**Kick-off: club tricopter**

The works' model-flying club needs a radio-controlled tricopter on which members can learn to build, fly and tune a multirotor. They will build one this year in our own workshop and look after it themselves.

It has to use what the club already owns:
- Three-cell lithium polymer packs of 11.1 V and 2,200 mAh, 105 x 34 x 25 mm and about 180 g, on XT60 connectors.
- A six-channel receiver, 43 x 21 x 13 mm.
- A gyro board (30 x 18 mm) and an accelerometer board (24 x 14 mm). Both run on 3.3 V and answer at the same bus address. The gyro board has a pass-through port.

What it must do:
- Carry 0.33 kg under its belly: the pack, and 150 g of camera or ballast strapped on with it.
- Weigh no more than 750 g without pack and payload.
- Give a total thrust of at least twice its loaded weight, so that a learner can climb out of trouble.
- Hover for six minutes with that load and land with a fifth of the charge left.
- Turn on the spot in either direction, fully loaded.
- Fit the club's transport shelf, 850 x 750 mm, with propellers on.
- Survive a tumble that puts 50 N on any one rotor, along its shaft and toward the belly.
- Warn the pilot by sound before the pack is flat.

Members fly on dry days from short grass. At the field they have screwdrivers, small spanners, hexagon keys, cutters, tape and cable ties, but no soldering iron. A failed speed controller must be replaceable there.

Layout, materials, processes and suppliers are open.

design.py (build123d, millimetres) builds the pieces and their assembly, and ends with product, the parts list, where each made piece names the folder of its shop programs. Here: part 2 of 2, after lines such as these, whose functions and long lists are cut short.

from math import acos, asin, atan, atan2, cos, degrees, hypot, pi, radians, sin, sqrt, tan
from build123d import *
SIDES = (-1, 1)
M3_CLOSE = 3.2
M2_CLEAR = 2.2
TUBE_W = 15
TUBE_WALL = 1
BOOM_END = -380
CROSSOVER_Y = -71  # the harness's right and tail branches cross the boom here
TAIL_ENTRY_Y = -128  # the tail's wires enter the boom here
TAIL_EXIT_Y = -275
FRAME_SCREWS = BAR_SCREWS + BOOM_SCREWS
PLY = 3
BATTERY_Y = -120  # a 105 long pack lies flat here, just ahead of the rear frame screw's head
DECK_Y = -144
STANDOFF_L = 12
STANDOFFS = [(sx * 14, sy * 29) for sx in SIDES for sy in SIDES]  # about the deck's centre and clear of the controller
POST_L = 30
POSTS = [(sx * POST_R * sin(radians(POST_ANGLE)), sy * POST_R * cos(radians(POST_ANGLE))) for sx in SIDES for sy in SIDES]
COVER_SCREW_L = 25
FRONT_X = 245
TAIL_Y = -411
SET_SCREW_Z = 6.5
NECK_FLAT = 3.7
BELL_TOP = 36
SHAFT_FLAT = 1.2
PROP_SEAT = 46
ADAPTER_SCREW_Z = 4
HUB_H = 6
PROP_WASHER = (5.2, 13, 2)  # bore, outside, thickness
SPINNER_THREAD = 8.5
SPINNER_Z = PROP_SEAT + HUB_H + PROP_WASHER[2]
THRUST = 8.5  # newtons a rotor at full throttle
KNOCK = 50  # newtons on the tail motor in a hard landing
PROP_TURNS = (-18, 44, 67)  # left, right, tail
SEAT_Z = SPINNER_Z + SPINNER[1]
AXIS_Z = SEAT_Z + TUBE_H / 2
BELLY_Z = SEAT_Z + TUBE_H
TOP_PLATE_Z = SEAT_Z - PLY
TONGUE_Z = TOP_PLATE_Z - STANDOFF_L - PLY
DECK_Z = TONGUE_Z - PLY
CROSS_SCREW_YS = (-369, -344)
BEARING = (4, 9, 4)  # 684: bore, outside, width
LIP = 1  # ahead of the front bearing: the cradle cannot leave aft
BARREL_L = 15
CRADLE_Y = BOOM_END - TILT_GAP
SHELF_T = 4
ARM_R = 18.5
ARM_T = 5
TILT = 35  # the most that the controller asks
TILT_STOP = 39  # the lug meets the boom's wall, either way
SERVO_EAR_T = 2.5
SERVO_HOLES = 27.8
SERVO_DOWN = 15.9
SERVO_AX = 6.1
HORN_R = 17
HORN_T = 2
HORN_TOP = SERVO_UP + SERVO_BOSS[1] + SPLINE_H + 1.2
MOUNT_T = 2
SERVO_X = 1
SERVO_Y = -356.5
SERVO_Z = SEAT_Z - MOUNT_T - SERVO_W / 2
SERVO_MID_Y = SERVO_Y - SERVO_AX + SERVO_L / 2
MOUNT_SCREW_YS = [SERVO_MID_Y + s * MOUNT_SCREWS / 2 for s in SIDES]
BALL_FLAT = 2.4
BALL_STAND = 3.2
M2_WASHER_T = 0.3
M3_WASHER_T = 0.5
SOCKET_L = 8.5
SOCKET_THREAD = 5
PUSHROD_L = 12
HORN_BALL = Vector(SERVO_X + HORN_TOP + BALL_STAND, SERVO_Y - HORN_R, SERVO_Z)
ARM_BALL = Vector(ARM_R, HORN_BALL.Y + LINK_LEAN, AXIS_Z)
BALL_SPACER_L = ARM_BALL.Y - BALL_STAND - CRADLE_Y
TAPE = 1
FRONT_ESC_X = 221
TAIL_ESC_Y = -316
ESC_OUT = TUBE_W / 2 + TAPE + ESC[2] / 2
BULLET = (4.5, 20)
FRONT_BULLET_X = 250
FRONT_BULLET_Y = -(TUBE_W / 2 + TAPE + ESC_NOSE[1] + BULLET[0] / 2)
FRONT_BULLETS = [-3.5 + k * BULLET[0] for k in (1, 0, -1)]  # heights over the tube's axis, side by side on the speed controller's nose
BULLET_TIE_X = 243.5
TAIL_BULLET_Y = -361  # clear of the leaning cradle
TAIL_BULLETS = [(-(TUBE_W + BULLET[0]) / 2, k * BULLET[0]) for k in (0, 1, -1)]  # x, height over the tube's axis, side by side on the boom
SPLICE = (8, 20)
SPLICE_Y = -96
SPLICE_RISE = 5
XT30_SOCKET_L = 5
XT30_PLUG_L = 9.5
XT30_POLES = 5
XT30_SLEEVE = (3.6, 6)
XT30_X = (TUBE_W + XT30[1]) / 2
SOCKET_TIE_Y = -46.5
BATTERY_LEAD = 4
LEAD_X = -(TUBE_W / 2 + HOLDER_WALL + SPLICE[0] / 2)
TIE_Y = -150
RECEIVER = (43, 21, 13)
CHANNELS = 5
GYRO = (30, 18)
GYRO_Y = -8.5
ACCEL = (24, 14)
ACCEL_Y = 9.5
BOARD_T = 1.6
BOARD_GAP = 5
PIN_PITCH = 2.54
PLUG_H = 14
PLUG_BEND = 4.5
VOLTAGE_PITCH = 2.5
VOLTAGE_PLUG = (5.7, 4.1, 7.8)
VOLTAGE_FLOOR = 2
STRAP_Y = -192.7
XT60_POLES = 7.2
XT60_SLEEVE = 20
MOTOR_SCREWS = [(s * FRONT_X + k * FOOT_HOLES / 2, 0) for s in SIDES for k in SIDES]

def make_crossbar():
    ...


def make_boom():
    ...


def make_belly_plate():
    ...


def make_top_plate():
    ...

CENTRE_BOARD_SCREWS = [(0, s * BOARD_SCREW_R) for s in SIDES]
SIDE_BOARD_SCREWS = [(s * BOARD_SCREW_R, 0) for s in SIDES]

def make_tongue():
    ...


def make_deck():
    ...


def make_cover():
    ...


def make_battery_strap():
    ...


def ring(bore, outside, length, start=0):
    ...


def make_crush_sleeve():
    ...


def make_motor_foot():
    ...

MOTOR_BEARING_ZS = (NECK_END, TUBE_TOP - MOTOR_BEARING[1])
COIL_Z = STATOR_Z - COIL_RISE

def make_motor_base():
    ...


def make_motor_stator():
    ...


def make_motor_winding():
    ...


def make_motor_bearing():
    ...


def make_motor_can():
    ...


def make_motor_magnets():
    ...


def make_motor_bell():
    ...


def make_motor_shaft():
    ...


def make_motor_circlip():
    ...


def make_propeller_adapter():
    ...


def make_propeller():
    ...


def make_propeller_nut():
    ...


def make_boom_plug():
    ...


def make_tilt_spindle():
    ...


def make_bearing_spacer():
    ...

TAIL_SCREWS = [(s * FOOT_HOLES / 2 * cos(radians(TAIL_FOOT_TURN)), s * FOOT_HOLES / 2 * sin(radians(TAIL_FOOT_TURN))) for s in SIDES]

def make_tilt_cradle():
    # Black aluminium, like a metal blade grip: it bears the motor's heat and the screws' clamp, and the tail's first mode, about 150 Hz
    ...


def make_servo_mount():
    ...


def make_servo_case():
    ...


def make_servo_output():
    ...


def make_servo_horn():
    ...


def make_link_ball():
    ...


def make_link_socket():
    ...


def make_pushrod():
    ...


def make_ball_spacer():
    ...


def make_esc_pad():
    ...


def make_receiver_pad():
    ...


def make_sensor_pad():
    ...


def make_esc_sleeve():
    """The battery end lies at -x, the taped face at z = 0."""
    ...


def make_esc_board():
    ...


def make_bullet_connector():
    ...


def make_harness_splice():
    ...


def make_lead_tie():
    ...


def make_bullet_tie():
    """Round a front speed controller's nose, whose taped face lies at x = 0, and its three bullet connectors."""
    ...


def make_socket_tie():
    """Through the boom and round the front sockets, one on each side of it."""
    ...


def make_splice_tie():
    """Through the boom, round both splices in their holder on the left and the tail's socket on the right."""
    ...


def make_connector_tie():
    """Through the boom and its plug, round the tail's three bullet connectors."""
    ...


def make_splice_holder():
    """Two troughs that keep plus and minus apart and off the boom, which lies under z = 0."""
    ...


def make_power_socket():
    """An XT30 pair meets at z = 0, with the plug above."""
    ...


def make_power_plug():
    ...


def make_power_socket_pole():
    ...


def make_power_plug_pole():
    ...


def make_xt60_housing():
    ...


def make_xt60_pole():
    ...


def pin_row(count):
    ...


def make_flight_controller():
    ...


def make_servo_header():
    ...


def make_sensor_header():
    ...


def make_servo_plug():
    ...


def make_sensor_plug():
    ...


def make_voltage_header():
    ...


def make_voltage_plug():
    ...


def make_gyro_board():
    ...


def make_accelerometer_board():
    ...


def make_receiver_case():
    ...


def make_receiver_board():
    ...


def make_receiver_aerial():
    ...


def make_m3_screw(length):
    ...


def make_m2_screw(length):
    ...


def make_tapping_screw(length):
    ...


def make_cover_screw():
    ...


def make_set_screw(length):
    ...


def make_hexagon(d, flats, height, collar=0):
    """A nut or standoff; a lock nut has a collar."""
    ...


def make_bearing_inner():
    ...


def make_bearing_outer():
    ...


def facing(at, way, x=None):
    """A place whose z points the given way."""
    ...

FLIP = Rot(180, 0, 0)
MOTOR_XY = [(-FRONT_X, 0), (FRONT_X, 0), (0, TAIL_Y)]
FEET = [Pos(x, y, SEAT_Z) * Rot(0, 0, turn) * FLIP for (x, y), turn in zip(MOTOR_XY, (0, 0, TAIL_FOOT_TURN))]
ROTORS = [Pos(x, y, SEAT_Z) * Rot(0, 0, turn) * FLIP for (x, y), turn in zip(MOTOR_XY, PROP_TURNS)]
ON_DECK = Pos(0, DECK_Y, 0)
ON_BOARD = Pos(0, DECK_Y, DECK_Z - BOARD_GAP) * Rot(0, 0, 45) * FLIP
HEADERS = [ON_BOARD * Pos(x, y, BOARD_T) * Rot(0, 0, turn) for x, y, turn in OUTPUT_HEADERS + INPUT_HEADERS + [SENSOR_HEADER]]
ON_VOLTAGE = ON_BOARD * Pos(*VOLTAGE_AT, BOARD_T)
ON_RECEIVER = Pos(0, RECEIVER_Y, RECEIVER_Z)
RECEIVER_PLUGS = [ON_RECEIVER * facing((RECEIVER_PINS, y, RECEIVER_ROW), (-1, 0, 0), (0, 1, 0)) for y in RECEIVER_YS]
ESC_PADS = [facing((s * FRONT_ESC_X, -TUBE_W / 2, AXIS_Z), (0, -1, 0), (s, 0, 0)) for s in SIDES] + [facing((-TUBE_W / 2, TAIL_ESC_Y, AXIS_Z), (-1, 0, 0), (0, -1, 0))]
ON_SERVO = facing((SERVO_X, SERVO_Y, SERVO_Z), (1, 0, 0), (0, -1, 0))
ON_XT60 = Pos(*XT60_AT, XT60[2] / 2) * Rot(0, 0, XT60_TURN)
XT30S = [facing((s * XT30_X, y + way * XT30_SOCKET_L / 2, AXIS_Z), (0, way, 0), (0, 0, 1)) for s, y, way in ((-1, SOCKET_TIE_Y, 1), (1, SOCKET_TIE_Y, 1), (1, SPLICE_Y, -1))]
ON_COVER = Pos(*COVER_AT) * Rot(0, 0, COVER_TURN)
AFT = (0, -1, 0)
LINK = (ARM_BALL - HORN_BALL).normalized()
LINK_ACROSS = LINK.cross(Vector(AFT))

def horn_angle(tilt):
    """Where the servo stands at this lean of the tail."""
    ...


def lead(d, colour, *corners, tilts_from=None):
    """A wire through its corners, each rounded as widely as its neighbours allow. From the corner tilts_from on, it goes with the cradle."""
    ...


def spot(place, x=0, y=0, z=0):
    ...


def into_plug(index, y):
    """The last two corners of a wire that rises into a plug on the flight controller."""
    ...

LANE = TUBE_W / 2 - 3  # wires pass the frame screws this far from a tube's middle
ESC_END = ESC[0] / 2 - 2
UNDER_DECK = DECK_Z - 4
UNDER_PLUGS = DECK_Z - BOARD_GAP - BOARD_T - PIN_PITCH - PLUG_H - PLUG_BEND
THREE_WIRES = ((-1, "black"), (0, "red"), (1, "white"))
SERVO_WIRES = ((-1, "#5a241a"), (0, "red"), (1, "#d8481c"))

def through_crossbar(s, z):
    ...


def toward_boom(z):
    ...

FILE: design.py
def power_leads():
    front, back = SPLICE_Y + SPLICE[1] / 2, SPLICE_Y - SPLICE[1] / 2
    loops = {"black": [(LEAD_X, -173, AXIS_Z - SPLICE_RISE), (-38, -186, SEAT_Z), (-82, -191, 7)],
             "red": [(LEAD_X, -178, AXIS_Z + SPLICE_RISE), (-43, -219, SEAT_Z), (-70, -215, 14)]}
    wires = []
    for pole, colour in zip(SIDES, loops):
        z, joint, cup, pin = AXIS_Z + 3.2 * pole, AXIS_Z + SPLICE_RISE * pole, -pole * XT60_POLES / 2, pole * XT30_POLES / 2
        level = AXIS_Z + pin
        plugs = [spot(place, pin, 0, XT30_PLUG_L + XT30_SLEEVE[1]) for place in XT30S]
        sockets = [spot(place, pin, 0, -XT30_SOCKET_L - XT30_SLEEVE[1]) for place in XT30S]
        tied = [(LEAD_X, TIE_Y + along, SEAT_Z + BATTERY_LEAD * (1 + pole / 2)) for along in (6, -6)]
        wires += [lead(BATTERY_LEAD, colour, (LEAD_X, back, joint), (LEAD_X, TAIL_ENTRY_Y, joint), *tied, *loops[colour], spot(ON_XT60, XT60_SLEEVE + 10, cup), spot(ON_XT60, XT60_SLEEVE, cup)),
                  lead(2.6, colour, sockets[0], (-XT30_X, -61, level), (LEAD_X - 1.8, -76, joint + pole), (LEAD_X - 1.8, front, joint + pole)),
                  lead(2.6, colour, sockets[1], (XT30_X, CROSSOVER_Y + 1.5, level), (1, CROSSOVER_Y + 1.5, level), (LEAD_X - 1.3, CROSSOVER_Y + 1.7, level), (LEAD_X - 1.3, CROSSOVER_Y - 10, level), (LEAD_X - 1, front, joint - 1.8 * pole)),
                  lead(2.6, colour, sockets[2], (XT30_X, CROSSOVER_Y - 1.5, level), (1, CROSSOVER_Y - 1.2, level), (LEAD_X + 1.5, CROSSOVER_Y - 1, level), (LEAD_X + 1.5, CROSSOVER_Y - 10, level), (LEAD_X + 1.7, front, joint - 1.5 * pole)),
                  *[lead(2.6, colour, *through_crossbar(s, z), (s * 40, -18, z), (s * XT30_X, -18, level), plugs[k]) for k, s in enumerate(SIDES)],
                  lead(2.6, colour, *toward_boom(z), (LANE, TAIL_EXIT_Y + 15, z), (LANE, TAIL_ENTRY_Y - 4, z), (XT30_X, TAIL_ENTRY_Y + 5, z), plugs[2]),
                  lead(1.1, colour, (LEAD_X - 2.7, back, joint), (LEAD_X - 2.7, back - 4.5, joint), (-25 - pole, -109.5 - pole, joint - 2), (-25 - pole, -109.5 - pole, UNDER_DECK), (-17, -110 - pole, UNDER_PLUGS),
                       *[spot(ON_VOLTAGE, -pole * VOLTAGE_PITCH / 2, 0, height) for height in (PIN_PITCH + PLUG_H + PLUG_BEND, VOLTAGE_FLOOR + VOLTAGE_PLUG[2])])]
    return wires


def motor_leads():
    coil, z = SEAT_Z - COIL_Z, AXIS_Z
    gap = coil + 6.3  # between foot and can
    wires = []
    for s in SIDES:
        for rise, phase, turn, (dx, dy), colour in zip(FRONT_BULLETS, (6, 0, -5.5), (214, 218, 222), ((8.5, 2), (8.7, -1), (7.8, -4)), ("blue", "red", "black")):
            outer, inner, y = FRONT_BULLET_X + BULLET[1] / 2, FRONT_BULLET_X - BULLET[1] / 2, FRONT_BULLET_Y
            wires += [lead(2.2, "blue", (s * (FRONT_ESC_X + ESC_END), -ESC_OUT, z + phase), (s * (inner + 9), -ESC_OUT, z + phase), (s * (outer + 9), -9, z + rise + 12.5), (s * (outer + 9), y, z + rise), (s * outer, y, z + rise)),
                      lead(1.8, colour, (s * inner, y, z + rise), (s * (turn + 14), y - 1.5, z + rise), (s * turn, y - 2, gap), (s * turn, dy, gap), (s * (FRONT_X - dx), dy, gap), (s * (FRONT_X - dx), dy, coil))]
    # The black lead starts lowest and climbs first, over the shelf's edge, which rises on that side as the tail leans.
    over_cradle = {"red": [(-20.5, -403, z + 1.5), (0, -405, z - 1.5), (15, -409, z - 1.5), (16.5, -399, z - 7), (16.5, -399, gap), (7.3, -406.3, gap), (7.3, -406.3, coil)],
                   "blue": [(-14.5, -394, z + 4.5), (3, -410, z + 1), (17, -412, z - 1), (18.5, -401, z - 7), (18.5, -401, gap), (8.3, -408.5, gap), (8.3, -408.5, coil)],
                   "black": [(-19.5, -392, z - 3.5), (-14.5, -397.5, z + 1.5), (2, -403, z), (13, -406.5, z - 3), (14.5, -396.5, z - 8), (14.5, -396.5, gap), (5.8, -404.5, gap), (5.8, -404.5, coil)]}
    for (x, rise), phase, colour, corner in zip(TAIL_BULLETS, (0, 6, -6), over_cradle, (4, 4, 5)):
        out, _, level = over_cradle[colour][0]  # the lead swings out to here before it passes the cradle
        wires += [lead(2.2, "blue", (-ESC_OUT, TAIL_ESC_Y - ESC_END, z + phase), (-ESC_OUT, -343, z + phase), (x, -348, z + rise), (x, TAIL_BULLET_Y + BULLET[1] / 2, z + rise)),
                  lead(1.8, colour, (x, TAIL_BULLET_Y - BULLET[1] / 2, z + rise), (x, -374, z + rise), (out, -383, level), *over_cradle[colour], tilts_from=corner)]
    return wires


def signal_leads():
    wires = []
    for k, colour in THREE_WIRES:
        apart, pin = 1.1 * k, k * PIN_PITCH
        z = AXIS_Z + apart
        for index, s in enumerate(SIDES):
            wires.append(lead(1.1, colour, *through_crossbar(s, z), (s * 26, -31, z), (s * 19, -66, z), (s * 19, -102, z), (s * (29 + apart), -110, z - 5),
                              (s * (30 + apart), -112, UNDER_DECK), (s * (30 + apart), -124, UNDER_PLUGS), *into_plug(index, pin)))
        wires.append(lead(1.1, colour, *toward_boom(z), (LANE, TAIL_EXIT_Y + 15, z), (LANE, TAIL_ENTRY_Y - 3, z), (17, -122, z), (32, -120 + apart, z - 2),
                          (34 + apart, -115, UNDER_DECK), (34 + apart, -127, UNDER_PLUGS), *into_plug(2, pin)))
        for channel, place in enumerate(RECEIVER_PLUGS):
            out = 3.8 + 1.1 * (CHANNELS - 1 - channel)
            wires.append(lead(1, colour, spot(place, 0, pin, PLUG_H), spot(place, 0, pin, PLUG_H + out), (-26 - out, -186, TONGUE_Z - 2 + apart),
                              (-27 - out, -163 - channel + apart, UNDER_PLUGS), *into_plug(4 + channel, pin)))
    x, y, z = spot(ON_SERVO, SERVO_AX, 0, 4 - SERVO_DOWN)
    for k, colour in SERVO_WIRES:
        apart = 1.1 * k
        slack = [(-24 - apart, y - 8, z + 6), (-23 - apart, -335, AXIS_Z - 3), (-22 - apart, -312, SEAT_Z + 1), (-14 - apart, -302, SEAT_Z - 3), (-13 - apart, -288, SEAT_Z - 2)]
        inside = [(-13, TAIL_EXIT_Y - 6, AXIS_Z - 3), (-LANE, TAIL_EXIT_Y + 4, AXIS_Z), (-LANE, TAIL_ENTRY_Y - 4, AXIS_Z), (-18, -120, AXIS_Z), (-32, -113, AXIS_Z - 6)]
        wires.append(lead(1.1, colour, *[Vector(corner) + (0, 0, apart) for corner in [(x, y, z), (x, y - 8, z), *slack, *inside]],
                          (-34 - apart, -114, UNDER_DECK), (-34 - apart, -126, UNDER_PLUGS), *into_plug(3, k * PIN_PITCH)))
    pads = DECK_Z - TAPE - 1.4
    for (_, pin), colour in zip(pin_row(4), ("red", "black", "yellow", "green")):
        x, y, _ = spot(HEADERS[-1], 6.5, pin)
        host = (GYRO[0] / 2 - 1, DECK_Y + GYRO_Y + pin / 2, pads)  # the gyro board's own pads
        port = (pin, DECK_Y + GYRO_Y + GYRO[1] / 2 - 2, pads)  # its extension port, which it switches
        wires += [lead(0.8, colour, host, (x, y, pads - 0.6), (x, y, UNDER_PLUGS), *into_plug(-1, pin)),
                  lead(0.8, colour, port, (pin, DECK_Y + 1.5, pads - 0.6), (pin, DECK_Y + ACCEL_Y - ACCEL[1] / 2 + 2, pads))]
    return wires


if __name__ == "__main__":
    m3 = {length: make_m3_screw(length) for length in (8, 10, 12, 16, 30, 40)}
    m2 = {length: make_m2_screw(length) for length in (5, 8, 20)}
    m3_washer, lock_nut, standoff = ring(M3_CLOSE, 7, M3_WASHER_T), make_hexagon(3, 5.5, 2.4, 1.6), make_hexagon(3, 5.5, STANDOFF_L)
    post, board_spacer, prop_nut, prop_washer = make_hexagon(3, 5.5, POST_L), make_hexagon(3, 5.5, BOARD_GAP), make_propeller_nut(), ring(*PROP_WASHER)
    foot, base, stator, winding, bearing = make_motor_foot(), make_motor_base(), make_motor_stator(), make_motor_winding(), make_motor_bearing()
    can, magnets, bell, shaft, circlip = make_motor_can(), make_motor_magnets(), make_motor_bell(), make_motor_shaft(), make_motor_circlip()
    adapter, propeller, set_screw, adapter_screw = make_propeller_adapter(), make_propeller(), make_set_screw(4), make_set_screw(5)
    inner, outer, ball, socket, crush_sleeve = make_bearing_inner(), make_bearing_outer(), make_link_ball(), make_link_socket(), make_crush_sleeve()
    esc_pad, esc_sleeve, esc_board, bullet, splice = make_esc_pad(), make_esc_sleeve(), make_esc_board(), make_bullet_connector(), make_harness_splice()
    servo_header, servo_plug, sensor_pad, pole = make_servo_header(), make_servo_plug(), make_sensor_pad(), make_xt60_pole()
    tapping_screw, cover_screw, m2_nut = make_tapping_screw(9.5), make_cover_screw(), make_hexagon(2, 4, 1.6)
    m2_washer, bullet_tie = ring(M2_CLEAR, 5, M2_WASHER_T), make_bullet_tie()
    power_socket, socket_pole, power_plug, plug_pole = make_power_socket(), make_power_socket_pole(), make_power_plug(), make_power_plug_pole()
    tilt = facing((0, CRADLE_Y, AXIS_Z), AFT)
    bearing_seats = [tilt * Pos(0, 0, LIP), tilt * Pos(0, 0, BARREL_L - BEARING[2])]
    xt30_poles = [place * Pos(s * XT30_POLES / 2, 0, 0) for place in XT30S for s in SIDES]
    board_screws = CENTRE_BOARD_SCREWS + SIDE_BOARD_SCREWS
    horn_ball, arm_ball = facing(HORN_BALL, (1, 0, 0)), facing(ARM_BALL, (0, 1, 0))
    sensors = [ON_DECK * Pos(0, y, DECK_Z) * FLIP for y in (GYRO_Y, ACCEL_Y)]

    assembly = Compound(children=[
        Pos(0, 0, TOP_PLATE_Z) * make_top_plate(),  # Top plate-1
        Pos(0, 0, AXIS_Z) * make_crossbar(),  # Crossbar-1
        Pos(0, 0, AXIS_Z) * make_boom(),  # Boom-1
        Pos(0, 0, BELLY_Z) * make_belly_plate(),  # Belly plate-1
        *[Pos(x, y, BELLY_Z + PLY) * m3[40] for x, y in FRAME_SCREWS],  # Frame screw
        *[Pos(x, y, TOP_PLATE_Z) * FLIP * m3_washer for x, y in FRAME_SCREWS],  # Frame washer
        *[Pos(x, y, TOP_PLATE_Z - M3_WASHER_T) * FLIP * lock_nut for x, y in FRAME_SCREWS],  # Frame nut
        *[ON_DECK * Pos(x, y, TONGUE_Z + PLY) * standoff for x, y in STANDOFFS],  # Deck standoff
        *[ON_DECK * Pos(x, y, SEAT_Z) * m3[8] for x, y in STANDOFFS],  # Standoff screw
        ON_DECK * Pos(0, 0, TONGUE_Z) * make_tongue(),  # Tongue-1
        ON_DECK * Pos(0, 0, DECK_Z) * make_deck(),  # Deck-1
        *[ON_DECK * Pos(x, y, DECK_Z) * FLIP * m3[12] for x, y in STANDOFFS],  # Deck screw
        *[ON_DECK * Pos(x, y, DECK_Z - POST_L) * post for x, y in POSTS],  # Cover post
        *[ON_DECK * Pos(x, y, TONGUE_Z) * m3[8] for x, y in POSTS],  # Post screw
        ON_COVER * make_cover(),  # Cover-1
        *[ON_COVER * Pos(x, y) * FLIP * cover_screw for x, y in POSTS],  # Cover screw
        Pos(0, STRAP_Y, TONGUE_Z) * make_battery_strap(),  # Battery strap-1
        *[place * foot for place in FEET],  # Motor foot
        *[Pos(x, y, BELLY_Z - TUBE_WALL) * FLIP * crush_sleeve for x, y in MOTOR_SCREWS],  # Crush sleeve
        *[Pos(x, y, BELLY_Z) * m3[30] for x, y in MOTOR_SCREWS],  # Front foot screw
        *[Pos(x, TAIL_Y + y, SEAT_Z + SHELF_T) * m3_washer for x, y in TAIL_SCREWS],  # Tail foot washer
        *[Pos(x, TAIL_Y + y, SEAT_Z + SHELF_T + M3_WASHER_T) * m3[10] for x, y in TAIL_SCREWS],  # Tail foot screw
        *[place * facing((0, -NECK_FLAT - 4, SET_SCREW_Z), AFT) * set_screw for place in FEET],  # Set screw
        *[place * base for place in FEET],  # Motor base
        *[place * stator for place in FEET],  # Motor stator
        *[place * winding for place in FEET],  # Motor winding
        *[place * Pos(0, 0, z) * bearing for place in FEET for z in MOTOR_BEARING_ZS],  # Motor bearing
        *[place * shaft for place in ROTORS],  # Motor shaft
        *[place * circlip for place in ROTORS],  # Motor circlip
        *[place * bell for place in ROTORS],  # Motor bell
        *[place * can for place in ROTORS],  # Motor can
        *[place * magnets for place in ROTORS],  # Motor magnets
        *[place * Pos(0, 0, BELL_TOP) * adapter for place in ROTORS],  # Propeller adapter
        *[place * facing((0, s * (SHAFT_FLAT + 5), BELL_TOP + ADAPTER_SCREW_Z), (0, s, 0)) * adapter_screw for place in ROTORS for s in SIDES],  # Adapter screw
        *[place * Pos(0, 0, PROP_SEAT) * propeller for place in ROTORS],  # Propeller
        *[place * Pos(0, 0, PROP_SEAT + HUB_H) * prop_washer for place in ROTORS],  # Propeller washer
        *[place * Pos(0, 0, SPINNER_Z) * prop_nut for place in ROTORS],  # Propeller nut
        Pos(0, BOOM_END, AXIS_Z) * make_boom_plug(),  # Boom plug-1
        facing((0, BOOM_END, AXIS_Z), AFT, (1, 0, 0)) * make_tilt_spindle(),  # Tilt spindle-1
        *[facing((TUBE_W / 2, y, AXIS_Z), (1, 0, 0)) * m3[10] for y in CROSS_SCREW_YS],  # Cross screw
        *[place * inner for place in bearing_seats],  # Tilt bearing inner ring
        *[place * outer for place in bearing_seats],  # Tilt bearing outer ring
        tilt * Pos(0, 0, LIP + BEARING[2]) * make_bearing_spacer(),  # Bearing spacer-1
        tilt * Pos(0, 0, BARREL_L) * m2_washer,  # Spindle washer-1
        tilt * Pos(0, 0, BARREL_L + M2_WASHER_T) * m2[5],  # Spindle screw-1
        Pos(0, CRADLE_Y, AXIS_Z) * make_tilt_cradle(),  # Tilt cradle-1
        Pos(0, SERVO_MID_Y, SEAT_Z) * make_servo_mount(),  # Servo mount-1
        *[Pos(0, y, SEAT_Z - MOUNT_T) * FLIP * tapping_screw for y in MOUNT_SCREW_YS],  # Mount screw
        ON_SERVO * make_servo_case(),  # Servo case-1
        ON_SERVO * make_servo_output(),  # Servo output-1
        *[facing((SERVO_X + SERVO_EAR_T, SERVO_MID_Y + s * SERVO_HOLES / 2, SERVO_Z), (1, 0, 0)) * tapping_screw for s in SIDES],  # Servo screw
        ON_SERVO * make_servo_horn(),  # Servo horn-1
        ON_SERVO * Pos(0, 0, HORN_TOP) * m2[5],  # Horn screw-1
        *[place * ball for place in (horn_ball, arm_ball)],  # Link ball
        facing(HORN_BALL, LINK_ACROSS, LINK) * socket,  # Link socket-1
        facing(ARM_BALL, LINK.cross(LINK_ACROSS), -LINK) * socket,  # Link socket-2
        facing((HORN_BALL + ARM_BALL) / 2 - LINK * PUSHROD_L / 2, LINK) * make_pushrod(),  # Pushrod-1
        *[facing(end + way * SOCKET_L, way) * m2_nut for end, way in ((HORN_BALL, LINK), (ARM_BALL, -LINK))],  # Pushrod nut
        *[place * Pos(0, 0, BALL_FLAT) * m2_washer for place in (horn_ball, arm_ball)],  # Ball washer
        horn_ball * Pos(0, 0, BALL_FLAT + M2_WASHER_T) * m2[8],  # Horn ball screw-1
        arm_ball * Pos(0, 0, BALL_FLAT + M2_WASHER_T) * m2[20],  # Arm ball screw-1
        arm_ball * Pos(0, 0, -BALL_STAND - BALL_SPACER_L) * make_ball_spacer(),  # Ball spacer-1
        facing((ARM_R, CRADLE_Y - ARM_T, AXIS_Z), AFT) * m2_nut,  # Arm nut-1
        *[place * esc_pad for place in ESC_PADS],  # Speed controller pad
        *[place * Pos(0, 0, TAPE) * esc_sleeve for place in ESC_PADS],  # Speed controller sleeve
        *[place * Pos(0, 0, TAPE) * esc_board for place in ESC_PADS],  # Speed controller board
        *[facing((s * FRONT_BULLET_X, FRONT_BULLET_Y, AXIS_Z + z), (1, 0, 0)) * bullet for s in SIDES for z in FRONT_BULLETS],  # Bullet connector
        *[facing((x, TAIL_BULLET_Y, AXIS_Z + z), AFT) * bullet for x, z in TAIL_BULLETS],  # Bullet connector
        *[Pos(s * BULLET_TIE_X, -TUBE_W / 2 - TAPE, AXIS_Z) * Rot(0, 0, -90) * bullet_tie for s in SIDES],  # Bullet tie
        facing((-TUBE_W / 2, SPLICE_Y, AXIS_Z), (-1, 0, 0), AFT) * make_splice_holder(),  # Splice holder-1
        *[facing((LEAD_X, SPLICE_Y, AXIS_Z + s * SPLICE_RISE), AFT) * splice for s in SIDES],  # Harness splice
        *[place * power_socket for place in XT30S],  # Power socket
        *[place * socket_pole for place in xt30_poles],  # Power socket pole
        *[place * power_plug for place in XT30S],  # Power plug
        *[place * plug_pole for place in xt30_poles],  # Power plug pole
        Pos(0, SOCKET_TIE_Y, AXIS_Z) * make_socket_tie(),  # Socket tie-1
        Pos(0, SPLICE_Y, AXIS_Z) * make_splice_tie(),  # Splice tie-1
        Pos(0, TAIL_BULLET_Y, AXIS_Z) * make_connector_tie(),  # Connector tie-1
        Pos(LEAD_X, TIE_Y, TOP_PLATE_Z) * make_lead_tie(),  # Lead tie-1
        ON_XT60 * make_xt60_housing(),  # Battery plug-1
        *[ON_XT60 * facing((0, s * XT60_POLES / 2, 0), (1, 0, 0)) * pole for s in SIDES],  # Battery plug pole
        *[place * sensor_pad for place in sensors],  # Sensor pad
        sensors[0] * Pos(0, 0, TAPE) * make_gyro_board(),  # Gyro board-1
        sensors[1] * Pos(0, 0, TAPE) * make_accelerometer_board(),  # Accelerometer board-1
        *[ON_DECK * Pos(x, y, TONGUE_Z) * m3[16] for x, y in board_screws],  # Short board screw
        *[ON_DECK * Pos(x, y, DECK_Z - BOARD_GAP) * board_spacer for x, y in board_screws],  # Board spacer
        ON_BOARD * make_flight_controller(),  # Flight controller-1
        *[ON_DECK * Pos(x, y, DECK_Z - BOARD_GAP - BOARD_T) * FLIP * lock_nut for x, y in board_screws],  # Board nut
        *[place * servo_header for place in HEADERS[:-1]],  # Servo header
        HEADERS[-1] * make_sensor_header(),  # Sensor header-1
        *[place * Pos(0, 0, PIN_PITCH) * servo_plug for place in HEADERS[:-1]],  # Servo plug
        *[place * servo_plug for place in RECEIVER_PLUGS],  # Servo plug
        HEADERS[-1] * Pos(0, 0, PIN_PITCH) * make_sensor_plug(),  # Sensor plug-1
        ON_VOLTAGE * make_voltage_header(),  # Voltage header-1
        ON_VOLTAGE * Pos(0, 0, VOLTAGE_FLOOR) * make_voltage_plug(),  # Voltage plug-1
        ON_RECEIVER * Pos(0, 0, -TAPE) * make_receiver_pad(),  # Receiver pad-1
        ON_RECEIVER * make_receiver_case(),  # Receiver case-1
        ON_RECEIVER * make_receiver_board(),  # Receiver board-1
        ON_RECEIVER * Pos(RECEIVER[0] / 2 - 1, -7, RECEIVER[2] - 2.5) * make_receiver_aerial(),  # Receiver aerial-1
    ])

    def copies(name, *numbers):
        return [f"{name}-{n}" for n in numbers]

    def every(name, count):
        return copies(name, *range(1, count + 1))

    def put(names, way=None, travel=40):
        return {"put": names, "from": list(way), "travel": travel} if way else {"put": names}

    def made(folder, material, finish, **more):
        return {"folder": folder, "material": material, "finish": finish, **more}

    def bought(name, material, finish, grams, *threads):
        return {"bought": name, "material": material, "finish": finish, "grams": grams, **({"threads": list(threads)} if threads else {})}

    def thread(d, start, end, male=False):
        return {"male": male, "d": d, "pitch": {2: 0.4, 3: 0.5, 5: 0.8}[d], "from": list(start), "to": list(end)}

    def stator_of(n):
        return [f"Motor {part}-{n}" for part in ("base", "stator", "winding")] + copies("Motor bearing", 2 * n - 1, 2 * n)

    def bell_of(n):
        return [f"Motor {part}-{n}" for part in ("shaft", "circlip", "bell", "can", "magnets")]

    def rotor_of(n):
        return bell_of(n) + copies("Adapter screw", 2 * n - 1, 2 * n) + [f"{part}-{n}" for part in ("Propeller adapter", "Propeller", "Propeller washer", "Propeller nut")]

    def fit_motor(n):
        return [put(stator_of(n) + bell_of(n), BELOW), put([f"Set screw-{n}"], Vector(spot(FEET[n - 1], y=-1)) - FEET[n - 1].position, 15)]

    def fit_propeller(n):
        return [put([f"Propeller adapter-{n}"], BELOW),
                *[put([f"Adapter screw-{2 * n - 1 + k}"], Vector(spot(ROTORS[n - 1], y=s)) - ROTORS[n - 1].position, 15) for k, s in enumerate(SIDES)],
                *[put([f"{part}-{n}"], BELOW) for part in ("Propeller", "Propeller washer", "Propeller nut")]]

    def ball_link(n):
        return [f"Link socket-{n}", f"Link ball-{n}"]

    def tilt_bearing(n):
        return [f"Tilt bearing inner ring-{n}", f"Tilt bearing outer ring-{n}"]

    def xt30(half, n):
        return [f"Power {half}-{n}", *copies(f"Power {half} pole", 2 * n - 1, 2 * n)]

    def fit_speed_controller(n, way):
        return [put([f"Speed controller {part}-{n}" for part in parts], way) for parts in (["pad"], ["sleeve", "board"])]

    def threaded(name):
        return {"put": [name], "in_place": "threaded"}

    ABOVE, BELOW, LEFT, RIGHT, FORE = (0, 0, 1), (0, 0, -1), (-1, 0, 0), (1, 0, 0), (0, 1, 0)
    MOTOR = "brushless outrunner motor 2210, 1000 KV, 11.1 V, 15 A, 8 mm neck, shaft 3"
    SERVO = "digital hobby servo micro 13 g, metal gears, 0.22 N m, 5 V"
    BALL_LINK = "ball link M2, brass ball 4.8 in a nylon rod end"
    SPEED_CONTROLLER = "brushless speed controller 25 A, 2 to 4 cells, programmable, with 5 V 2 A regulator"
    RADIO = "six-channel receiver 2.4 GHz, 5 V"
    BATTERY_PLUG = "XT60 battery plug 60 A, with sleeved solder cups"
    POWER_SOCKET = "XT30 keyed socket 15 A, 30 A peak, with sleeved solder cups"
    POWER_PLUG = "XT30 keyed plug 15 A, 30 A peak, with sleeved solder cups"
    CABLE_TIE = "cable tie 2.5 x 100"
    ROTOR_NAMES = ("left rotor", "right rotor", "tail rotor")

    product = {
        "name": "T-frame tricopter",
        "yearly": 1,
        "pieces": {
            "Top plate": made("top_plate", "plywood", "maple"),
            "Belly plate": made("belly_plate", "plywood", "maple"),
            "Tongue": made("tongue", "plywood", "beech"),
            "Deck": made("deck", "plywood", "beech"),
            "Cover": made("cover", "plywood", "beech"),
            "Crossbar": made("crossbar", "aluminium 6063-T6", "aluminium"),
            "Boom": made("boom", "aluminium 6063-T6", "aluminium"),
            "Motor foot": made("motor_foot", "aluminium 6061-T6", "aluminium"),
            "Crush sleeve": made("crush_sleeve", "aluminium 6061-T6", "aluminium"),
            "Propeller adapter": made("propeller_adapter", "aluminium 6061-T6", "#e08a28 anodised"),
            "Boom plug": made("boom_plug", "beech", "beech"),
            "Tilt spindle": made("tilt_spindle", "alloy steel 42CrMo4", "zinc steel"),
            "Bearing spacer": made("bearing_spacer", "brass C360", "brass"),
            "Ball spacer": made("ball_spacer", "brass C360", "brass"),
            "Pushrod": made("pushrod", "brass C260", "brass"),
            "Tilt cradle": made("tilt_cradle", "aluminium 6061-T6", "black anodised"),
            "Servo mount": made("servo_mount", "PETG", "black plastic"),
            "Splice holder": made("splice_holder", "PETG", "black plastic"),
            "Speed controller pad": made("esc_pad", "foam", "black foam"),
            "Receiver pad": made("receiver_pad", "foam", "black foam"),
            "Sensor pad": made("sensor_pad", "foam", "black foam"),
            "Flight controller": made("flight_controller", "FR4", "green"),
            "Motor base": bought(MOTOR, "aluminium", "aluminium", 2.2),
            "Motor stator": bought(MOTOR, "silicon steel", "blackened steel", 11),
            "Motor winding": bought(MOTOR, "copper", "copper", 8),
            "Motor bearing": bought(MOTOR, "bearing steel", "steel", 0.3),
            "Motor shaft": bought(MOTOR, "steel", "steel", 2.3),
            "Motor circlip": bought(MOTOR, "spring steel", "blackened steel", 0.05),
            "Motor bell": bought(MOTOR, "aluminium", "#e08a28 anodised", 3.5),
            "Motor can": bought(MOTOR, "steel", "chrome", 9),
            "Motor magnets": bought(MOTOR, "neodymium", "nickel", 6),
            "Adapter screw": {"bought": "ISO4026 M3x5"},
            "Propeller": bought("two-blade propeller 10 x 4.5, bore 5", "PA6-GF30", "black plastic", 9),
            "Propeller washer": bought("propeller washer 5 x 13 x 2, aluminium", "aluminium", "aluminium", 0.6),
            "Propeller nut": bought("spinner nut M5, 12 x 14, aluminium, with cross hole", "aluminium", "#e08a28 anodised", 2.3, thread(5, (0, 0, 0), (0, 0, SPINNER_THREAD))),  # the rotors turn the way that tightens it
            "Set screw": {"bought": "ISO4026 M3x4"},
            "Frame screw": bought("pan head screw M3 x 40, DIN 7985, cross recess", "steel", "zinc steel", 2.2, thread(3, (0, 0, 0), (0, 0, -40), male=True)),
            "Frame washer": {"bought": "ISO7089 M3"},
            "Frame nut": {"bought": "ISO10511 M3"},
            "Front foot screw": {"bought": "ISO7045 M3x30"},
            "Tail foot screw": {"bought": "ISO7045 M3x10"},
            "Tail foot washer": {"bought": "ISO7089 M3"},
            "Standoff screw": {"bought": "ISO7045 M3x8"},
            "Deck screw": {"bought": "ISO7045 M3x12"},
            "Cross screw": {"bought": "ISO7045 M3x10"},
            "Short board screw": {"bought": "ISO7045 M3x16"},
            "Board nut": {"bought": "ISO10511 M3"},
            "Deck standoff": bought("hexagon standoff M3 x 12, tapped through, aluminium", "aluminium", "aluminium", 0.65, thread(3, (0, 0, 0), (0, 0, STANDOFF_L))),
            "Board spacer": bought("hexagon standoff M3 x 5, tapped through, nylon", "PA6", "white plastic", 0.12, thread(3, (0, 0, 0), (0, 0, BOARD_GAP))),
            "Cover post": bought("hexagon standoff M3 x 30, tapped through, nylon", "PA6", "#d8d6d0 plastic", 0.7, thread(3, (0, 0, 0), (0, 0, POST_L))),
            "Post screw": bought("nylon pan head screw M3 x 8", "PA6", "#d8d6d0 plastic", 0.12, thread(3, (0, 0, 0), (0, 0, -8), male=True)),
            "Cover screw": bought("nylon countersunk screw M3 x 25", "PA6", "#d8d6d0 plastic", 0.26, thread(3, (0, 0, -1.5), (0, 0, -COVER_SCREW_L), male=True)),
            "Battery strap": bought("hook-and-loop battery strap 15 x 350, non-slip face", "fabric", "#3c4046 fabric", 4.2),
            "Tilt bearing inner ring": {"bought": "BEARING 684"},
            "Tilt bearing outer ring": {"bought": "BEARING 684"},
            "Spindle washer": {"bought": "ISO7089 M2", "finish": "blackened steel"},
            "Spindle screw": {"bought": "ISO4762 M2x5", "finish": "blackened steel"},
            "Mount screw": {"bought": "TAPPING 2.2x9.5"},
            "Servo screw": {"bought": "TAPPING 2.2x9.5"},
            "Servo case": bought(SERVO, "PA6-GF30", "black plastic", 12.5),
            "Servo output": bought(SERVO, "brass", "brass", 0.7, thread(2, (0, 0, HORN_TOP - 1.2), (0, 0, HORN_TOP - 5.7))),
            "Servo horn": bought("aluminium servo horn 17, 21 teeth, tapped M2", "aluminium", "#a01c24 anodised", 0.8, thread(2, (HORN_R, 0, HORN_TOP), (HORN_R, 0, HORN_TOP - HORN_T))),
            "Horn screw": {"bought": "ISO4762 M2x5", "finish": "blackened steel"},
            "Link ball": bought(BALL_LINK, "brass", "brass", 0.4),
            "Link socket": bought(BALL_LINK, "PA6", "black plastic", 0.15, thread(2, (SOCKET_L, 0, 0), (SOCKET_L - SOCKET_THREAD, 0, 0))),
            "Horn ball screw": {"bought": "ISO4762 M2x8", "finish": "blackened steel"},
            "Arm ball screw": {"bought": "ISO4762 M2x20", "finish": "blackened steel"},
            "Ball washer": {"bought": "ISO7089 M2", "finish": "blackened steel"},  # wider than the ball: an unsnapped link stays on
            "Arm nut": {"bought": "ISO4032 M2"},
            "Pushrod nut": {"bought": "ISO4032 M2", "finish": "blackened steel"},
            "Speed controller sleeve": bought(SPEED_CONTROLLER, "PVC", "#e6c530 plastic", 1.5),
            "Speed controller board": bought(SPEED_CONTROLLER, "FR4", "#20242a plastic", 13.5),
            "Bullet connector": bought("bullet connector pair 3.5 mm, 30 A, in heat-shrink sleeve", "brass", "black rubber", 1.2),
            "Harness splice": bought("solder splice 6 mm2, 60 A, in heat-shrink sleeve", "copper", "black rubber", 2.5),
            "Lead tie": bought(CABLE_TIE, "PA6", "black plastic", 0.1),
            "Bullet tie": bought(CABLE_TIE, "PA6", "black plastic", 0.25),
            "Socket tie": bought(CABLE_TIE, "PA6", "black plastic", 0.25),
            "Splice tie": bought("cable tie 2.5 x 160", "PA6", "black plastic", 0.3),
            "Connector tie": bought(CABLE_TIE, "PA6", "black plastic", 0.25),
            "Power socket": bought(POWER_SOCKET, "PA6", "#d9b030 plastic", 0.3),
            "Power socket pole": bought(POWER_SOCKET, "brass", "black rubber", 0.35),
            "Power plug": bought(POWER_PLUG, "PA6", "#d9b030 plastic", 0.3),
            "Power plug pole": bought(POWER_PLUG, "brass", "black rubber", 0.3),
            "Battery plug": bought(BATTERY_PLUG, "PA6", "#d9b030 plastic", 1.5),
            "Battery plug pole": bought(BATTERY_PLUG, "brass", "black rubber", 1.4),
            "Gyro board": bought("three-axis gyro sensor board (Wii MotionPlus), 3.3 V, I2C, with pass-through extension port", "FR4", "#1f6b3a plastic", 2.5),
            "Accelerometer board": bought("three-axis accelerometer sensor board (Wii Nunchuk), 3.3 V, I2C", "FR4", "#1f6b3a plastic", 1.5),
            "Servo header": bought("pin header 1x3, 2.54 mm pitch, straight", "brass", "black plastic", 0.18),
            "Sensor header": bought("pin header 1x4, 2.54 mm pitch, straight", "brass", "black plastic", 0.24),
            "Servo plug": bought("keyed servo plug, 3 poles, 2.54 mm pitch, 3 A", "PA6", "black plastic", 0.4),
            "Sensor plug": bought("keyed plug, 4 poles, 2.54 mm pitch, 3 A", "PA6", "black plastic", 0.5),
            "Voltage header": bought("keyed pin header 1x2, JST XH, 2.5 mm pitch, straight", "brass", "white plastic", 0.25),
            "Voltage plug": bought("keyed plug, 2 poles, JST XH, 2.5 mm pitch, 3 A", "PA6", "white plastic", 0.2),
            "Receiver case": bought(RADIO, "PC", "#e8861c plastic", 4),
            "Receiver board": bought(RADIO, "FR4", "#5d6b20 plastic", 5.5),
            "Receiver aerial": bought(RADIO, "copper", "#d89a30 plastic", 0.2),
        },
        "bodies": {
            "frame": ["Top plate-1"],
            "left rotor": rotor_of(1),
            "right rotor": rotor_of(2),
            "cradle": ["Tilt cradle-1", "Motor foot-3", "Set screw-3", *stator_of(3), *every("Tail foot screw", 2), *every("Tail foot washer", 2),
                       *every("Tilt bearing outer ring", 2), "Link ball-2", "Ball washer-2", "Ball spacer-1", "Arm ball screw-1", "Arm nut-1"],
            "tail rotor": rotor_of(3),
            "horn": ["Servo output-1", "Servo horn-1", "Horn screw-1", "Link ball-1", "Ball washer-1", "Horn ball screw-1"],
            "link": ["Pushrod-1", *every("Pushrod nut", 2), *every("Link socket", 2)],
        },

        "joins": [
            ["Boom plug-1", "Boom-1", "glue"],
            # Retaining compound, which sets after the spindle screw has clamped the inner rings: no force of assembly passes through the balls.
            *[[ring_, "Tilt cradle-1", "glue"] for ring_ in every("Tilt bearing outer ring", 2)],
            *[[f"Speed controller pad-{n}", other, "glue"] for n, bar in enumerate(("Crossbar-1", "Crossbar-1", "Boom-1"), 1) for other in (bar, f"Speed controller sleeve-{n}")],
            *[["Receiver pad-1", other, "glue"] for other in ("Tongue-1", "Receiver case-1")],
            *[[f"Sensor pad-{n}", other, "glue"] for n, board in enumerate(("Gyro board-1", "Accelerometer board-1"), 1) for other in ("Deck-1", board)],
            *[[name, "Flight controller-1", "solder"] for name in every("Servo header", 9) + ["Sensor header-1", "Voltage header-1"]],
            *[[name, pins, "press"] for name, pins in zip(every("Servo plug", 14), every("Servo header", 9) + ["Receiver board-1"] * CHANNELS)],
            ["Sensor plug-1", "Sensor header-1", "press"],
            ["Voltage plug-1", "Voltage header-1", "press"],
            *[[f"Power plug pole-{n}", f"Power socket pole-{n}", "press"] for n in range(1, 7)],
            ["Battery strap-1", "Boom-1", "tie"],  # it closes by hook and loop
            ["Lead tie-1", "Top plate-1", "tie"],
            *[[f"Bullet tie-{n}", other, "tie"] for n in (1, 2) for other in (f"Speed controller sleeve-{n}", *copies("Bullet connector", 3 * n - 2, 3 * n))],  # with the middle connector trapped between them
            *[["Socket tie-1", other, "tie"] for other in ("Boom-1", *every("Power socket", 2))],
            *[["Splice tie-1", other, "tie"] for other in ("Boom-1", "Splice holder-1", *every("Harness splice", 2), "Power socket-3")],
            *[["Connector tie-1", other, "tie"] for other in ("Boom-1", *copies("Bullet connector", 8, 9))],  # here too the middle one is trapped
        ],
        "joints": [
            *[{"name": name, "type": "hinge", "on": "frame", "moves": name, "at": [x, y, SEAT_Z], "axis": BELOW} for name, (x, y) in zip(ROTOR_NAMES[:2], MOTOR_XY)],
            {"name": "tail tilt", "type": "hinge", "on": "frame", "moves": "cradle", "at": [0, CRADLE_Y, AXIS_Z], "axis": FORE, "range": [-TILT_STOP, TILT_STOP]},
            {"name": "tail rotor", "type": "hinge", "on": "cradle", "moves": "tail rotor", "at": [0, TAIL_Y, SEAT_Z], "axis": BELOW},
            {"name": "servo", "type": "hinge", "on": "frame", "moves": "horn", "at": [SERVO_X, SERVO_Y, SERVO_Z], "axis": RIGHT, "range": [horn_angle(-TILT_STOP), horn_angle(TILT_STOP)]},
            # The link's ends lean by 14 degrees at most, within what a ball link allows.
            {"name": "link", "type": "ball", "on": "horn", "moves": "link", "at": HORN_BALL, "axis": LINK},
        ],
        "stops": [{"joint": "tail tilt", "at": s * TILT_STOP, "between": ["Tilt cradle-1", "Boom-1"]} for s in SIDES],
        "loops": [{"type": "ball", "between": ["link", "cradle"], "at": ARM_BALL, "axis": FORE}],
        "drives": [
            *[{"joint": name, "by": [f"Motor stator-{n}", f"Motor magnets-{n}"], "rated": 0.09, "peak": 0.14, "speed": 48000} for n, name in enumerate(ROTOR_NAMES, 1)],
            {"joint": "servo", "by": ["Servo case-1", "Servo output-1"], "rated": 0.08, "peak": 0.22, "speed": 545},
        ],
        "tools": [{"on": "Belly plate-1", "at": [0, BATTERY_Y, BELLY_Z + PLY], "payload_kg": 0.33}],  # the battery and 150 g more
        "balances": True,  # it flies
        "beside": ["Cover-1", *every("Cover screw", 4)],
        # 11.1 V, 45 A at most: three-cell pack (not fitted) > XT60 > 2.5 mm2 leads > two splices in their holder > three pairs of 1.5 mm2, each with its XT30 > three 25 A speed controllers.
        # Motors, 15 A each at most: three phases from their own speed controller, through bullet connectors.
        # 5 V, 2 A: regulator of the tail speed controller > its signal lead > J3 of the flight controller; it feeds the servo (J4, 0.8 A), the receiver (J5 to J9) and the buzzer (30 mA).
        # 3.3 V, 20 mA: regulator on the flight controller > J10 > gyro board > its extension port > accelerometer board. Two transistors lift J10's two-wire bus to 5 V.
        # Only the gyro board answers on that bus (0x52 once active); in pass-through mode it reads the accelerometer itself and interleaves the two boards' data.
        # Pack voltage, 0.4 mA: splices > thin pair > J12 > divider > the processor's ADC3. The buzzer sounds under 10.5 V, with a minute of hover left.
        # Pulses: J1 left motor, J2 right motor, J3 tail motor, J4 servo, whose potentiometer is inside it.
        # As on such craft there is no stop button or fuse, and the speed controllers' own low-voltage cut-off is set off, so that no rotor stops alone.
        # Disarming or loss of signal stops the motors, and pulling the XT60 cuts the power.
        "cables": power_leads() + motor_leads() + signal_leads(),
        # Each tube is fitted out first, with its leads drawn through it; the frame is turned over for what comes from below.
        # A speed controller unplugs at both ends, and its leads draw out once the one frame screw beside them is out.
        "order": [
            put(["Top plate-1"]),
            put(every("Deck standoff", 4), BELOW),
            put(every("Standoff screw", 4), ABOVE),
            {"group": "crossbar", "steps": [put(["Crossbar-1"]), put(every("Crush sleeve", 4), BELOW), put(every("Motor foot", 2), BELOW), put(every("Front foot screw", 4), ABOVE),
                                            *fit_motor(1), *fit_motor(2), *fit_speed_controller(1, AFT), *fit_speed_controller(2, AFT),
                                            *[put(copies("Bullet connector", n, n + 3), AFT) for n in (1, 2, 3)], threaded("Bullet tie-1"), threaded("Bullet tie-2")]},
            put(["@crossbar"], ABOVE, 70),
            {"group": "tail", "steps": [put(["Tilt cradle-1"]), put(tilt_bearing(1), AFT, 50), put(["Motor foot-3"], BELOW),
                                        put(every("Tail foot washer", 2), ABOVE), put(every("Tail foot screw", 2), ABOVE), *fit_motor(3)]},
            {"group": "link", "steps": [put(["Pushrod-1"]), put(["Pushrod nut-1"], -LINK, 10), put(["Pushrod nut-2"], LINK, 10),
                                        put(ball_link(1), -LINK, 10), put(ball_link(2), LINK, 10)]},
            {"group": "boom", "steps": [
                put(["Boom-1"]),
                put(["Boom plug-1"], AFT, 70),
                put(["Tilt spindle-1"], AFT, 50),
                put(every("Cross screw", 2), RIGHT),
                put(["@tail"], AFT),
                put(["Bearing spacer-1"], AFT, 50),
                put(tilt_bearing(2), AFT),
                put(["Spindle washer-1"], AFT),
                put(["Spindle screw-1"], AFT),
                put(["Servo mount-1"], BELOW),
                put(every("Mount screw", 2), BELOW),
                put(["Servo case-1", "Servo output-1"], RIGHT),
                put(every("Servo screw", 2), RIGHT),
                put(["Servo horn-1"], RIGHT),
                put(["Horn screw-1"], RIGHT),
                put(["@link"], RIGHT),
                put(["Ball washer-1"], RIGHT),
                put(["Horn ball screw-1"], RIGHT),
                put(["Ball spacer-1"], RIGHT),
                put(["Ball washer-2"], FORE, 25),
                put(["Arm ball screw-1"], FORE, 25),
                put(["Arm nut-1"], AFT, 10),
                *fit_speed_controller(3, LEFT),
                put(["Splice holder-1"], LEFT),
                put(every("Harness splice", 2), LEFT),
                *[put(xt30("socket", n), way) for n, way in enumerate((LEFT, RIGHT, RIGHT), 1)],
                threaded("Socket tie-1"),
                threaded("Splice tie-1"),
                put(xt30("plug", 3), AFT, 10),
            ]},
            put(["@boom"], ABOVE, 70),
            *[put([name], LEFT) for name in copies("Bullet connector", 7, 8, 9)],
            threaded("Connector tie-1"),
            *[{"put": xt30("plug", n), "path": [[0, 7, 0], [0, 0, 30]]} for n in (1, 2)],
            threaded("Lead tie-1"),
            put(["Belly plate-1"], ABOVE),
            put(every("Frame screw", 6), ABOVE, 50),
            put(every("Frame washer", 6), BELOW),
            put(every("Frame nut", 6), BELOW),
            {"group": "controller", "steps": [put(["Flight controller-1"]), put(every("Servo header", 9) + ["Sensor header-1", "Voltage header-1"], BELOW)]},
            {"group": "deck", "steps": [put(["Deck-1"]), put(every("Short board screw", 4), ABOVE),
                                        put(every("Board spacer", 4), BELOW), put(every("Sensor pad", 2), BELOW), put(["Gyro board-1", "Accelerometer board-1"], BELOW),
                                        put(["@controller"], BELOW), put(every("Board nut", 4), BELOW), put(every("Cover post", 4), BELOW), put(every("Post screw", 4), ABOVE)]},
            {"group": "tongue", "steps": [put(["Tongue-1"]), put(["Receiver pad-1"], ABOVE), put(["Receiver case-1", "Receiver board-1", "Receiver aerial-1"], ABOVE)]},
            put(["@tongue"], BELOW, 60),
            put(["@deck"], BELOW, 60),
            put(every("Deck screw", 4), BELOW),
            put(every("Servo plug", 9) + ["Sensor plug-1", "Voltage plug-1"], BELOW),
            *[put([name], LEFT) for name in copies("Servo plug", 10, 11, 12, 13, 14)],
            {"put": ["Battery strap-1"], "in_place": "wound"},
            put(["Battery plug-1", *every("Battery plug pole", 2)], ABOVE),
            *fit_propeller(1),
            *fit_propeller(2),
            *fit_propeller(3),
            {"group": "cover", "steps": [put(["Cover-1"]), put(every("Cover screw", 4), BELOW)]},
            put(["@cover"], ABOVE),
        ],
        "show": [
            {"move": {"tail rotor": PROP_TURNS[2] - 90}, "seconds": 0.3},
            {"move": {"servo": horn_angle(TILT)}, "seconds": 0.7},
            {"move": {"servo": horn_angle(-TILT)}, "seconds": 1.2},
            {"move": {"servo": 0}, "seconds": 0.7},
            {"move": {name: 360 for name in ROTOR_NAMES}, "seconds": 0.8, "steady": True},
            {"move": {name: 3240 for name in ROTOR_NAMES}, "seconds": 2.5, "steady": True},
        ],
        "spec": {
            "grams": 736,
            "volts": 11.1,
            "loads": [{"on": name, "newtons": THRUST, "way": BELOW, "at": [x, y, SEAT_Z]} for name, (x, y) in zip(every("Motor foot", 3), MOTOR_XY)]
                     + [{"on": "Motor foot-3", "newtons": KNOCK, "way": ABOVE, "at": [0, TAIL_Y, SEAT_Z]}],
        },
    }
